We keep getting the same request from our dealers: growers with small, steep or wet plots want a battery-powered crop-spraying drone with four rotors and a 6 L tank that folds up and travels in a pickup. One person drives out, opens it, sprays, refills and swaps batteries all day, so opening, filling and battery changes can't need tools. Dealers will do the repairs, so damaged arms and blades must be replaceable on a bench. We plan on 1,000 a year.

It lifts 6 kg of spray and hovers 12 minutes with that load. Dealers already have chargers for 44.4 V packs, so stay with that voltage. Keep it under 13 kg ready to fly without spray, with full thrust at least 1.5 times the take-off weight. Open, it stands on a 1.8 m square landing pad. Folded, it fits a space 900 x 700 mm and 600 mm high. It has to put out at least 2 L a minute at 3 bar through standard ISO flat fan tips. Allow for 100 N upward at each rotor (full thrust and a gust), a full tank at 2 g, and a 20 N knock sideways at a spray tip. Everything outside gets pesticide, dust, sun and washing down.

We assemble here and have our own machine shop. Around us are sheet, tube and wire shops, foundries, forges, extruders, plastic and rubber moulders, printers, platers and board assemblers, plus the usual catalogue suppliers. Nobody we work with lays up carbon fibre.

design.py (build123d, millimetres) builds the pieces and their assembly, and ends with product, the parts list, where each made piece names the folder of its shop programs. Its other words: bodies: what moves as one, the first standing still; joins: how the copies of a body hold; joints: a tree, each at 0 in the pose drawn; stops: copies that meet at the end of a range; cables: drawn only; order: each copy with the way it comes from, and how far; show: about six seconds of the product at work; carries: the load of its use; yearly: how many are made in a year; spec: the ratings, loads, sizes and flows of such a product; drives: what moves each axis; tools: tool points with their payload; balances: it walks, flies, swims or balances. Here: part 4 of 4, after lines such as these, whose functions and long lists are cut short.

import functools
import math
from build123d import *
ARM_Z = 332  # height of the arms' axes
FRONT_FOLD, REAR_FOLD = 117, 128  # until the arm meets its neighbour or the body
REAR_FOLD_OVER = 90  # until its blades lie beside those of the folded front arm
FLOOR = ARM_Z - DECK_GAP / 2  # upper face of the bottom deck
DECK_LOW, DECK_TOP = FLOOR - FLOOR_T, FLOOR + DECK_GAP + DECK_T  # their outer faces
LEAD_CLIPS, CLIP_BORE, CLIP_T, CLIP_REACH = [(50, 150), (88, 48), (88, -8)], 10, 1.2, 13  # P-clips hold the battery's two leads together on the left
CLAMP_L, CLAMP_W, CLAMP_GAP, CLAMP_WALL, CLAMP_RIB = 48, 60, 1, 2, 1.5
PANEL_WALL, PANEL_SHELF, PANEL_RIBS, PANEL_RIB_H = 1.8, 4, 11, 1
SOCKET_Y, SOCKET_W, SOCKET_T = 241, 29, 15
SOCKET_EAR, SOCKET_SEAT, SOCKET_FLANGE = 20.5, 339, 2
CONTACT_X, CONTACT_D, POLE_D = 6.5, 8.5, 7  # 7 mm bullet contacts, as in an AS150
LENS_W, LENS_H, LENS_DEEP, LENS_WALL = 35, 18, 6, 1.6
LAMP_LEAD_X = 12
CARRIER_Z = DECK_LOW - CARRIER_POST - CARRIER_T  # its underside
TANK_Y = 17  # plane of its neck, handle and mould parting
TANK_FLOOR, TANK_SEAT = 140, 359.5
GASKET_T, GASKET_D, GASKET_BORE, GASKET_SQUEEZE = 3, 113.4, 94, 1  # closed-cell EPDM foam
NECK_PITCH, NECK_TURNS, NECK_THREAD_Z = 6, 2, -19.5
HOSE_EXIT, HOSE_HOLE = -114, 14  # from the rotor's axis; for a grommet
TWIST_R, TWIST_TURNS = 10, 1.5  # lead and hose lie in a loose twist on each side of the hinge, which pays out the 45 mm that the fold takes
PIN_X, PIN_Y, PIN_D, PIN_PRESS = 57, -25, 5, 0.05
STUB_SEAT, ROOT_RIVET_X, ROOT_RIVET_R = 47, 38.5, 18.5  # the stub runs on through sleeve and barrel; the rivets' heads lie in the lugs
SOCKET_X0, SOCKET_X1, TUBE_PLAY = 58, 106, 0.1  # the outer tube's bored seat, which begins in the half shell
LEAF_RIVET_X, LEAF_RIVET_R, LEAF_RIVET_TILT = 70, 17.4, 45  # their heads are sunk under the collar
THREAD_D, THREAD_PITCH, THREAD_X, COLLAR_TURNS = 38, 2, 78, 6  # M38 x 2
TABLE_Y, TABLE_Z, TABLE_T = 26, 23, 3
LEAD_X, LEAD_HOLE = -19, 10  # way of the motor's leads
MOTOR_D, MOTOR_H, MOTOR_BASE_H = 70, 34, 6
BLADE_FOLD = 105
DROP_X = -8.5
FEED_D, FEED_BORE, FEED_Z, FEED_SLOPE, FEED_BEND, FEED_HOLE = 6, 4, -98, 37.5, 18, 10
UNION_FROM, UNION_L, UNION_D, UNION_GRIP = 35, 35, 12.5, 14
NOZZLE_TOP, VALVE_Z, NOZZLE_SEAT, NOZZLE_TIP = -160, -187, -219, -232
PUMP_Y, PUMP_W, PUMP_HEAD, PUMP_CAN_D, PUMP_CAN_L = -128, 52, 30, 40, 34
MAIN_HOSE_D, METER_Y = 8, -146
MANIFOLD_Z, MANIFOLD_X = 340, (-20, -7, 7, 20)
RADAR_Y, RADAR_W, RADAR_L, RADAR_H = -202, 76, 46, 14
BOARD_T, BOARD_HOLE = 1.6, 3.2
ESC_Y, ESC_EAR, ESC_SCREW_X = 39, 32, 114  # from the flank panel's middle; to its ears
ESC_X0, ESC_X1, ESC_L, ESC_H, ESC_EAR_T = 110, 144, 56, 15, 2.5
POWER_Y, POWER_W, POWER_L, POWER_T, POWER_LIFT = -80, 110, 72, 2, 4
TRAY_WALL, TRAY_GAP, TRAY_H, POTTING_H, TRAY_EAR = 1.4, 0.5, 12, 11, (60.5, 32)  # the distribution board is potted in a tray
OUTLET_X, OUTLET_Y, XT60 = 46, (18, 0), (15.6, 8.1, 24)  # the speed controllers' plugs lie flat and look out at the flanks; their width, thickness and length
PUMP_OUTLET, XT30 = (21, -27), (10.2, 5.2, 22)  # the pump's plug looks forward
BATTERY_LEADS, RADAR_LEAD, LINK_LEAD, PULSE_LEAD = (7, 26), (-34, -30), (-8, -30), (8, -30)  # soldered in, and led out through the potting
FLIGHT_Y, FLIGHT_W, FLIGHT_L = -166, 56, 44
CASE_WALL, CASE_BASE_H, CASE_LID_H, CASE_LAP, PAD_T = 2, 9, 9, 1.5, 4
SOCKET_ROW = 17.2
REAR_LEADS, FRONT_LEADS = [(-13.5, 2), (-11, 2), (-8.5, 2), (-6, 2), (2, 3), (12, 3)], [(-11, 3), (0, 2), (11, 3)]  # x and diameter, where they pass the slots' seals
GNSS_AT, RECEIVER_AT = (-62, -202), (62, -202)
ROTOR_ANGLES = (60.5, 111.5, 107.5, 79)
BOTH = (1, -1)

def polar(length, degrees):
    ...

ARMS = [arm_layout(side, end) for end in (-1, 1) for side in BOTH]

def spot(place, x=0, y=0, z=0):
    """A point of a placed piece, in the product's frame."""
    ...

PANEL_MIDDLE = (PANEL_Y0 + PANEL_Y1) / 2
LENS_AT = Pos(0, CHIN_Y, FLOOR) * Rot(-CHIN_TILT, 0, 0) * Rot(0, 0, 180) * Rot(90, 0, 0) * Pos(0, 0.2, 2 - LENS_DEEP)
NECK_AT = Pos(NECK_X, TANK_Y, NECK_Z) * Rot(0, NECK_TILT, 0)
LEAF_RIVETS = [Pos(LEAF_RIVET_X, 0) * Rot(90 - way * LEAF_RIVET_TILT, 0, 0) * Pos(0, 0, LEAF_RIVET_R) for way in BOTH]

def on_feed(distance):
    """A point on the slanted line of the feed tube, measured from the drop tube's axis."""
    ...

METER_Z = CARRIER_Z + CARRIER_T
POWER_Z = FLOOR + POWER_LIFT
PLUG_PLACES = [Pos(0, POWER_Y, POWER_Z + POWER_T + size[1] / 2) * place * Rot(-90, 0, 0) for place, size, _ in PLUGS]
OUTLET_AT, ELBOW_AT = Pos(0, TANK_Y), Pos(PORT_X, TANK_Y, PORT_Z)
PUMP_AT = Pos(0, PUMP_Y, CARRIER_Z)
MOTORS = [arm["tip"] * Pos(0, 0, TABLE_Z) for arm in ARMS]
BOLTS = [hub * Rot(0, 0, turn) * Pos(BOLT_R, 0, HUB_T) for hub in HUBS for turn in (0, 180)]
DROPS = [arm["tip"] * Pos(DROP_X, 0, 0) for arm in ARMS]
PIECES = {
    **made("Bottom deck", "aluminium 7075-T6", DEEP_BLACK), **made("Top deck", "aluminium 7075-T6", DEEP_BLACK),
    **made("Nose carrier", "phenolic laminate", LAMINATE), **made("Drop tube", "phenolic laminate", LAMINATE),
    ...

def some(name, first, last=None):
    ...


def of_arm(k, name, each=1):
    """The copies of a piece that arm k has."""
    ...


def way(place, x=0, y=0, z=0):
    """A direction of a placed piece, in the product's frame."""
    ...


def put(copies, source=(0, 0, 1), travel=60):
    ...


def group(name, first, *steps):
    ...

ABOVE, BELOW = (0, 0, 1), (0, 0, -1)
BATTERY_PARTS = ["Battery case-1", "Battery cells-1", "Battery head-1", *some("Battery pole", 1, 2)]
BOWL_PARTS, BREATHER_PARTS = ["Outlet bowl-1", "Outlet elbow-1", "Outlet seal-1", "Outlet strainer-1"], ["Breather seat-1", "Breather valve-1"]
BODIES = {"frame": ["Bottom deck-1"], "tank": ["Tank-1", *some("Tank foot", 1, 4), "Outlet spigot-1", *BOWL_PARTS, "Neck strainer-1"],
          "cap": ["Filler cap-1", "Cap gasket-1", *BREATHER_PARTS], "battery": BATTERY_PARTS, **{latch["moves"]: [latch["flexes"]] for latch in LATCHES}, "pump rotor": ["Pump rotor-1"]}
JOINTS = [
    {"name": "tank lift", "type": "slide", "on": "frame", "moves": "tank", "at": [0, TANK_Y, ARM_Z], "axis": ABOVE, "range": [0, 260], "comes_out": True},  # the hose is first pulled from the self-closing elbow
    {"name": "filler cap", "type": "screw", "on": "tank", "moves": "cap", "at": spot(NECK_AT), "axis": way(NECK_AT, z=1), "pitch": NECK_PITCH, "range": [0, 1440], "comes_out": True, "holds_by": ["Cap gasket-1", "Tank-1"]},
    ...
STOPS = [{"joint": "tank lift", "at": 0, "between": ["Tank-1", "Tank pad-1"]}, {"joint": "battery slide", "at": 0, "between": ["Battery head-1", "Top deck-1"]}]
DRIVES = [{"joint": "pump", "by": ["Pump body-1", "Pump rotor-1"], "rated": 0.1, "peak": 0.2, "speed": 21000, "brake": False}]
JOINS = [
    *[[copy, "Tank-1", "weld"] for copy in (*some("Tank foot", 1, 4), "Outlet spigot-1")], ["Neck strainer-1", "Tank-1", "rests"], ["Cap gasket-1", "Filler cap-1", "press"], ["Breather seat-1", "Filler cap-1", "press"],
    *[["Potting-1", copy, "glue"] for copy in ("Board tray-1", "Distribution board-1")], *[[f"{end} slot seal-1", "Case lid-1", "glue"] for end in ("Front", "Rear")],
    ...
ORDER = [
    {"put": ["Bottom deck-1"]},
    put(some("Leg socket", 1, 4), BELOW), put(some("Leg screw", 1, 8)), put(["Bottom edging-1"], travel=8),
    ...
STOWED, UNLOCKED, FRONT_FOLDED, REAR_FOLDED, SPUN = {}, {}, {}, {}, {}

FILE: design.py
for k, arm in enumerate(ARMS):
    name, hand, out, across, back = arm["name"], arm["hand"], way(arm["at"], x=1), way(arm["at"], y=1), way(arm["at"], y=-1)
    own = functools.partial(of_arm, k)
    [stub], [tube], [root], [leaf], [collar], [mount], [bell] = (own(piece) for piece in ("stub", "arm tube", "Hinge root", "Hinge leaf", "Lock collar", "Motor mount", "Motor bell"))
    motor = own("Motor stator") + own("Motor winding") + own("Motor bearing", 2) + own("Motor grommet")
    nozzle = own("Nozzle body") + own("Valve nut") + own("Nozzle tip") + own("Nozzle cap")
    blades, washers, discs = own("blade"), own("Blade washer", 4), own("Disc spring", 4)
    bolts, sleeves, shims, nut_washers, nuts = (own(piece, 2) for piece in ("Blade bolt", "Blade sleeve", "Friction washer", "Nut washer", "Blade nut"))
    BODIES[f"{name} arm"] = [leaf, tube, mount, *motor, *nozzle, *own("Hanger screw", 2), *own("Hanger washer", 4), *own("Hanger nut", 2), *own("Motor screw", 4), *own("Leaf rivet", 2), *own("Drag ring", 2),
                             *[own(piece)[0] for piece in ("Hinge pin", "Mount pin", "Hose grommet", "Jaw screw", "Jaw nut", "Drop hanger", "Drop tube", "Feed tube", "Union", "Nozzle screw")]]
    BODIES[f"{name} collar"] = [collar, *own("Collar ring")]
    BODIES[f"{name} rotor"] = [bell, *own("Hub"), *own("Hub plate"), *own("Hub screw", 4), *bolts, *sleeves, *washers, *shims, *discs, *nut_washers, *nuts]
    stow = {f"{name} rotor": hand * (arm["heading"] + 90 - ROTOR_ANGLES[k]) % 360, f"{name} blade 1": 90, f"{name} blade 2": -90}  # both blades along the arm
    unlock = {f"{name} lock": 360 * COLLAR_TURNS}
    JOINTS += [
        {"name": f"{name} fold", "type": "hinge", "on": "frame", "moves": f"{name} arm", "at": spot(arm["hinge"], PIN_X, PIN_Y), "axis": [0, 0, -hand], "range": [0, arm["fold"]], "after": {**unlock, **stow}, "holds_by": [collar, root]},
        # these turns free the tongue; the collar could run on, off its thread and along the tube
        {"name": f"{name} lock", "type": "screw", "on": f"{name} arm", "moves": f"{name} collar", "at": spot(arm["at"], SOCKET_X0), "axis": out, "pitch": THREAD_PITCH, "range": [0, 360 * COLLAR_TURNS], "holds_by": [*own("Collar ring"), tube]},
        {"name": f"{name} rotor", "type": "hinge", "on": f"{name} arm", "moves": f"{name} rotor", "at": spot(MOTORS[k]), "axis": [0, 0, hand]},
    ]
    for n, blade in enumerate(blades):
        BODIES[f"{name} blade {n + 1}"] = [blade]
        JOINTS.append({"name": f"{name} blade {n + 1}", "type": "hinge", "on": f"{name} rotor", "moves": f"{name} blade {n + 1}", "at": spot(BOLTS[2 * k + n]), "axis": ABOVE, "range": [-BLADE_FOLD, BLADE_FOLD], "holds_by": [washers[2 * n + 1], blade]})
    STOPS += [{"joint": f"{name} fold", "at": 0, "between": [leaf, root]}, {"joint": f"{name} lock", "at": 0, "between": [collar, root]}]
    DRIVES.append({"joint": f"{name} rotor", "by": [motor[0], bell], "rated": 1.5, "peak": 2.5, "speed": 36000, "brake": False})  # with blades on, the peak torque is used up at 4,800 rpm
    JOINS += [
        *[[half, stub, "clamp"] for half in own("Root clamp", 2)], [root, stub, "clamp"], [mount, tube, "clamp"], [tube, leaf, "glue"], [*own("Hinge pin"), leaf, "press"], [*own("Mount pin"), mount, "press"], [*own("Stub bush"), stub, "press"],
        *[[copy, root, "press"] for copy in own("Hinge bush", 2) + own("Hinge insert", 2)],  # the inserts are pressed in hot
        *[[copy, host, "stake"] for piece, host in (("Root rivet", stub), ("Leaf rivet", tube)) for copy in own(piece, 2)],
        [*own("Drop tube"), *own("Drop hanger"), "glue"], [nozzle[0], *own("Drop tube"), "clamp"],
        [*own("Feed tube"), nozzle[0], "press"], [*own("Union"), *own("Feed tube"), "press"],  # push-in ports, whose collets grip and whose O-rings seal
    ]
    upper, lower = own("Hinge bush", 2)[::hand]
    ORDER += [
        group(f"{name} leaf", [leaf], put([tube], out), *[put([copy], way(arm["hinge"] * rivet, z=1), 15) for copy, rivet in zip(own("Leaf rivet", 2), LEAF_RIVETS)],
              put(own("Drag ring", 2)[:1], travel=8), put(own("Drag ring", 2)[1:], BELOW, 8)),
        group(f"{name} hinge", [root], put([f"@{name} leaf"], out), put(own("Hinge pin")), put([upper, *own("Hinge insert", 2)]), put([lower], BELOW)), put([f"@{name} hinge"], out),
        put(own("Root rivet", 2)[:1], travel=20), put(own("Root rivet", 2)[1:], BELOW, 20),
        put(own("Hinge washer", 4)[0::2]), put(own("Hinge screw", 2)), put(own("Hinge washer", 4)[1::2], BELOW), put(own("Hinge nut", 2), BELOW),
        group(f"{name} collar", [collar], put(own("Collar ring"), out, 10)), put([f"@{name} collar"], out, arm["reach"]), put(own("Hose grommet"), BELOW, 15),
        put([mount], out), put(own("Mount pin"), travel=15), put(own("Jaw screw"), across, 30), put(own("Jaw nut"), back, 20),
        put([*motor, bell]), put(own("Motor screw", 4), BELOW),
        put(own("Drop hanger"), BELOW), put(own("Hanger washer", 4)[0::2], across, 20), put(own("Hanger screw", 2), across, 30),
        put(own("Hanger washer", 4)[1::2], back, 20), put(own("Hanger nut", 2), back, 20), put(own("Drop tube"), BELOW),
        {"put": own("Feed tube"), "in_place": "threaded"}, put(own("Union"), way(arm["at"], *(on_feed(1) - on_feed(0))), 18), put(nozzle, BELOW), put(own("Nozzle screw"), across, 20),
        group(f"{name} rotor head", own("Hub"), put(bolts, BELOW), put(sleeves), put(washers[0::2]), put(blades), put(washers[1::2]), put(shims), put(discs[0::2]), put(discs[1::2]), put(own("Hub plate")), put(nut_washers), put(nuts)),
        put([f"@{name} rotor head"]), put(own("Hub screw", 4)),
    ]
    STOWED.update(stow)
    UNLOCKED.update(unlock)
    if arm["end"] < 0:
        FRONT_FOLDED[f"{name} fold"] = FRONT_FOLD
    else:
        REAR_FOLDED[f"{name} fold"] = REAR_FOLD_OVER
    SPUN[f"{name} rotor"] = 3600
ORDER += [  # the arms' leads and hoses are drawn through and plugged in while the flanks are open
    *[step for n, side in enumerate(BOTH) for step in (
        group(f"flank {n + 1}", [f"Flank panel-{n + 1}"], put(some("Speed controller", 2 * n + 1, 2 * n + 2), (-side, 0, 0)), put(some("Controller screw", 4 * n + 1, 4 * n + 4))), put([f"@flank {n + 1}"], (side, 0, 0)))],
    put(some("Panel screw", 1, 6), BELOW), put(some("Panel screw", 7, 12)),
    group("flight controller", ["Case base-1"], put(["Flight board-1"]), put(["Case lid-1"]), put(some("Case screw", 1, 4)), put(["Rear slot seal-1", "Front slot seal-1"])),
    put([*some("Damping pad", 1, 4), "Satellite unit-1", "Receiver-1"]), put(["@flight controller"]),
    put(["Canopy-1"], travel=120), put(some("Canopy screw", 5, 8)),
    group("tank", ["Tank-1"], put([*some("Tank foot", 1, 4), "Outlet spigot-1"], BELOW), put(BOWL_PARTS, BELOW), put(["Neck strainer-1"], way(NECK_AT, z=1))), put(["@tank"], travel=320),
    group("cap", ["Filler cap-1"], put(["Cap gasket-1", *BREATHER_PARTS], way(NECK_AT, z=-1))), {**put(["@cap"], way(NECK_AT, z=1), 30), "lead": NECK_PITCH, "at": spot(NECK_AT)},
    put(BATTERY_PARTS + some("Battery latch", 1, 2), travel=330),
]


def cable(d, finish, *points):
    """points: (x, y, z) on the frame, or (body, point); the cable runs smoothly through them."""
    held = [point if isinstance(point[0], str) else ("frame", point) for point in points]
    places = [Vector(point) for _, point in held]
    legs = [(b - a).normalized() for a, b in zip(places, places[1:])]
    ways = [legs[0], *[(a + b).normalized() for a, b in zip(legs, legs[1:])], legs[-1]]
    return {"d": d, "finish": finish, "through": [[body, list(point), [round(v, 3) for v in direction]] for (body, point), direction in zip(held, ways)]}


def along_arm(arm, angle):
    """Points through stub, hinge and outer tube, every eighth turn of the twists; between these the run is straight and clears the rivets. angle: 90 starts and ends above the axis, -90 below."""
    mouth, steps, near, moving = -CLAMP_L - arm["stub"], round(8 * TWIST_TURNS), 4.5, f"{arm['name']} arm"

    def twist(start, end, first):
        return [(start + (end - start) * n / steps, near + (TWIST_R - near) * min(n, steps - n, 3) / 3, first + 45 * n) for n in range(steps + 1)]

    middle = angle + 360 * TWIST_TURNS
    stations = [(mouth - 6, near, angle), *twist(mouth + 3, ROOT_RIVET_X - 6, angle), (STUB_SEAT - 3, near, middle), (SOCKET_X0 + 5, near, middle), *twist(LEAF_RIVET_X + 5, arm["reach"] + HOSE_EXIT - 30, middle)]
    return [("frame" if x < PIN_X else moving, spot(arm["at"], x, *polar(radius, turn))) for x, radius, turn in stations]


def in_clips(level):
    """Through the P-clips, from the tail forward; level: 1 for the upper of the two leads, -1 for the lower."""
    return [[(x, y + end * 5, FLOOR + CLIP_T + CLIP_BORE / 2 + level * CLIP_BORE / 4) for end in BOTH] for x, y in LEAD_CLIPS]


def at_tip(arm, *points):
    return [(f"{arm['name']} arm", spot(arm["tip"], x, 0, z)) for x, z in points]


def from_plug(k, length):
    return [spot(PLUG_PLACES[k], z=length + step) for step in (0, 4)]


def from_potting(x, y):
    return [(x, POWER_Y + y, z) for z in (POWER_Z + POWER_T, FLOOR + POTTING_H + 1)]


def from_case(lead, row):
    return [(lead[0], row, LID_Z + z) for z in (0, CASE_LID_H, CASE_LID_H + GASKET_T + 1)]


# Supply rails
#   44.4 V (50.4 full), 61 A in hover, 146 A for seconds: battery, through its own fuse, switch and protection and the anti-spark socket, by two 10 AWG silicone leads to the distribution board (J1).
#     They are clipped one on the other, so that their fields cancel at the compass.
#     Each speed controller limits its motor's current to 40 A (2.5 N m, 4,800 rpm, 1.7 times the thrust of hover) and so takes 36 A at most, by a 14 AWG pair from an XT60 (J2 to J5). It feeds its motor by three 2 mm2 leads in one sleeve.
#     The pump, with its own controller, takes 1 A through fuse F1 from the XT30 (J6). The surge diode clamps at 87 V, and all on the board bears 100 V.
#   12 V, 0.2 A: fuse F2 and converter U1 of the distribution board, to the radar (J7).
#   5 V, 0.6 A: fuse F3 and converter U2, by J8 to the flight board, which makes its own 3.3 V. Flow meter, satellite unit, lamp and receiver each have a current-limiting switch there (U5 to U8).
# Signals, all at the flight board: pulses to the four speed controllers (J2); counts from the flow meter (J3); serial lines to the satellite unit (J4) and the receiver (J6); the lamp (J5).
#   Its supply lead (J1) also carries the battery's voltage, the radar's serial line and the pump's pulses, which the distribution board passes on (J7, J9).
#   A two-core lead takes the pulses and their ground from J9 to a keyed, sealed plug at the pump's controller.
#   J1 to J6 have 6, 8, 3, 7, 2 and 4 pins, so no lead fits another's socket.
# There are no brakes, encoders or stop button: the transmitter disarms the motors, and the battery's switch cuts all power.
# Spray: tank, strainer, main hose, pump, flow meter, manifold, and a hose through each arm to the union at its nozzle
ESC_Z, LID_Z = FLOOR + PANEL_SHELF + 7, DECK_TOP + PAD_T + CASE_BASE_H + BOARD_T
REAR_ROW, FRONT_ROW = FLIGHT_Y + SOCKET_ROW, FLIGHT_Y - SOCKET_ROW
CABLES = []
for k, arm in enumerate(ARMS):
    s, y = arm["side"], PANEL_MIDDLE + arm["end"] * ESC_Y
    if arm["end"] < 0:
        phases = [(s * ESC_X0, y - 18, ESC_Z), (s * 93, -52, 326), (s * 60, -72, 334), (s * 45, -104, 337), (s * 52, -122, 337)]
        hose = [(s * MANIFOLD_X[3], METER_Y + 6, MANIFOLD_Z), (s * MANIFOLD_X[3], METER_Y + 16, MANIFOLD_Z), (s * 24, -119, 338), (s * 33, -113, 334), (s * 44, -114, 330)]
        supply = [(s * 84, -58, 320), (s * 95, -38, 320), (s * 100, -32, 320), (s * ESC_X0, y + 1, ESC_Z)]
        pulses = [(s * 58, -80, 347), (s * 82, -64, 347), (s * 101, -34, 346), (s * 104, -22, 341), (s * 107, -11, 330), (s * ESC_X0, y + 20, ESC_Z + 2)]
    else:
        phases = [(s * ESC_X0, y + 18, ESC_Z), (s * 100, 76, 324), (s * 68, 99, 332), (s * 54, 128, 334), (s * 59, 147, 335)]
        hose = [(s * MANIFOLD_X[2], METER_Y + 6, MANIFOLD_Z), (s * MANIFOLD_X[2], METER_Y + 16, MANIFOLD_Z), (s * 7, -112, 340), (s * 19, -89, 342), (s * 63, -57, 347), (s * 85, -30, 348), (s * 96, 31, 346), (s * 82, 68, 338), (s * 61, 94, 332), (s * 49, 121, 329), (s * 55, 145, 328)]
        supply = [(s * 93, -77, 322), (s * 107, -60, 330), (s * 98, -20, 337), (s * 91, 11, 331), (s * 96, 30, 326), (s * ESC_X0, y - 3, ESC_Z)]
        pulses = [(s * 62, -76, 352), (s * 89, -37, 350), (s * 101, 15, 335), (s * 106, 26, 327), (s * ESC_X0, y - 20, ESC_Z + 2)]
    lead = REAR_LEADS[(2, 1, 3, 0)[k]]
    CABLES += [
        cable(6.5, "black rubber", *phases, *along_arm(arm, 90), *at_tip(arm, (HOSE_EXIT, 5.5), (LEAD_X - 40, -7), (LEAD_X - 17, -6.5), (LEAD_X - 3.5, 4), (LEAD_X, 16), (LEAD_X, TABLE_Z + MOTOR_BASE_H))),
        cable(FEED_D, "clear", *hose, *along_arm(arm, -90), *at_tip(arm, (HOSE_EXIT - 18, -3.2), (HOSE_EXIT - 5.5, -7.8), (HOSE_EXIT + 0.5, -15), (HOSE_EXIT + 9, -25), *[(DROP_X + p.X, p.Z) for p in (on_feed(UNION_FROM + UNION_L + 12), on_feed(UNION_FROM + UNION_L - 10))])),
        cable(5.5, "red rubber", *from_plug(k, XT60[2]), *supply),
        cable(2, "white plastic", *from_case(lead, REAR_ROW), (lead[0], REAR_ROW + 10, LID_Z + 20), (lead[0] + s * 6, -124, 380), (s * (20 + 4 * (k // 2)), -106, 358), (s * (32 + 4 * (k // 2)), -94, 350.5), *pulses),
    ]
plus, minus = in_clips(1), in_clips(-1)
CABLES += [
    cable(5, "red rubber", (CONTACT_X, SOCKET_Y, SOCKET_SEAT - 8), (10, 238, 325), (16, 235, 320), (27, 232.4, FLOOR + 8.5), (37, 232.2, FLOOR + 8.5), (45, 229, 319), (53, 219, 320), (53, 189, 321), *plus[0],
          (60, 113, 322), (84, 76, 322), *plus[1], *plus[2], (85, -30, 322), (70, -46, 332), (41, -51, 345), (20, -53, 343), (10, -54, 333), *from_potting(*BATTERY_LEADS)[::-1]),
    cable(5, "black rubber", (-CONTACT_X, SOCKET_Y, SOCKET_SEAT - 8), (-1, 240, 321), (8, 237, 314), (27, 232.6, FLOOR + 3.2), (37, 232.2, FLOOR + 3.2), (47, 228, 313), (54, 217, 313), (54, 189, 313), *minus[0],
          (60, 113, 313), (83, 72, 313), *minus[1], *minus[2], (84, -33, 314), (71, -46, 323), (42, -46, 340), (9, -49, 345), (-4, -53, 333), *from_potting(-BATTERY_LEADS[0], BATTERY_LEADS[1])[::-1]),
    cable(MAIN_HOSE_D, "clear", spot(ELBOW_AT, y=-12), spot(ELBOW_AT, y=-26), (-33, -23, 120), (-30, -39, 131), (-26, -45, 152), (-9, -44, 214), (-4, -51, 237), (-1, -68, 249), (0, -86, CARRIER_Z - 10), (0, PUMP_Y + PUMP_W / 2 + 3, CARRIER_Z - 10)),
    cable(4, "black rubber", *from_plug(4, XT30[2]), (21, -140, 316), (21, -146, 310), (23, -155, 290), (22, -170, 268), (20, -170, 257), (19, -162, 248), (20, PUMP_Y - PUMP_W / 2, 244)),
    cable(2, "white plastic", *from_potting(*PULSE_LEAD), (9, -114, 330), (12, -126, 331), (16, -142, 321), (16.5, -150, 311), (17.5, -157, 296), (17.5, -168, 274), (16.5, -170, 259), (14.5, -164, 248), (14, PUMP_Y - PUMP_W / 2, 244)),
    cable(2.5, "black rubber", *from_potting(*RADAR_LEAD), (-30, -112, 330), (-17, -119, 334), (6, -135, 317), (13, -146, 305), (21, -156, 295), (27, -163, 282), (30, -167, 266), (30, -173, 257), (30, RADAR_Y + RADAR_L / 2 - 1, 252)),
    cable(3, "red rubber", *from_potting(*LINK_LEAD), (-2, -112, 337), (9, -117, 360), (13, -125, 401), (13, -145, 401), *from_case(REAR_LEADS[5], REAR_ROW)[::-1]),
    cable(3, "black rubber", *from_case(REAR_LEADS[4], REAR_ROW), (1, -144, 403), (0, -117, 399), (0, -117, 355), (5, -132, 330), (14, -142, 312), (20, METER_Y, METER_Z + 29)),
    cable(3, "black rubber", *from_case(FRONT_LEADS[0], FRONT_ROW), (-14, -186, 399), (-25, -193, 398), (-29, -199, 376), (GNSS_AT[0] + 23, GNSS_AT[1], DECK_TOP + 5)),
    cable(3, "black rubber", *from_case(FRONT_LEADS[2], FRONT_ROW), (15, -186, 400), (29, -195, 400), (38, -201, 367), (RECEIVER_AT[0] - 22, RECEIVER_AT[1], DECK_TOP + 5)),
    cable(2, "black rubber", *from_case(FRONT_LEADS[1], FRONT_ROW), (0, -182, 399), (-24, -140, 397), (-33, -116, 368), (-40, -96, 349), (-56, -78, 343), (-84, -40, 341), (-84, 10, 346), (-81, 78, 349), (-48, 120, 345), (-46, 190, 328),
          (-49, 220, 323), (-41, 230, 324), (-27, 232.5, 324), (-16, 242, 323), spot(LENS_AT, LAMP_LEAD_X, LENS_H / 2, -BOARD_T)),
]

product = {
    "name": "Folding four-rotor crop sprayer, 6 L",
    "yearly": 1000,
    "pieces": PIECES,
    "bodies": BODIES,
    "joins": JOINS,
    "joints": JOINTS,
    "stops": STOPS,
    "drives": DRIVES,
    "tools": [{"on": "Tank-1", "at": [0, TANK_Y, ARM_Z], "payload_kg": 6}],
    "balances": True,
    "cables": CABLES,
    "order": ORDER,
    "carries": [{"on": ["Tank-1"], "newtons": 120}],  # 6 kg of spray at 2 g
    "show": [
        {"move": {**STOWED, **UNLOCKED}, "seconds": 0.7},
        *[{"move": pair, "seconds": 0.6} for pair in (FRONT_FOLDED, REAR_FOLDED)],
        *[{"move": dict.fromkeys(pair, 0), "seconds": 0.6} for pair in (REAR_FOLDED, FRONT_FOLDED)],
        {"move": dict.fromkeys([*UNLOCKED, *[joint for joint in STOWED if "blade" in joint]], 0), "seconds": 0.7},
        {"light": True, "move": {**SPUN, "pump": 2160}, "seconds": 2.6, "steady": True},
    ],
    "spec": {
        "grams": 12800,  # estimate: 18.8 kg at take-off less 6 kg of spray
        "volts": 44.4,
        "watts": 2730,
        "run_hours": 0.2,
        "loads": [{"on": f"Motor mount-{k + 1}", "newtons": 100, "way": ABOVE, "at": spot(motor)} for k, motor in enumerate(MOTORS)]  # full thrust and a gust
        + [{"in": copy, "bar": 0.05} for copy in ("Tank-1", "Filler cap-1")],  # the breather valve relieves at this pressure
        "flows": [
            {"of": "water", "bar": 0.1, "in": [30, TANK_Y, TANK_FLOOR + 40], "out": spot(ELBOW_AT, y=-18), "bore": 3},
            {"of": "water", "bar": 4, "in": spot(PUMP_AT, 0, PUMP_W / 2 + 10, -10), "out": [MANIFOLD_X[0], METER_Y + 10, MANIFOLD_Z], "bore": 3.5},
            {"of": "water", "bar": 4, "in": spot(DROPS[0], *on_feed(UNION_FROM + UNION_L - 4)), "out": spot(DROPS[0], z=NOZZLE_SEAT - 4), "bore": 3},
        ],
    },
}
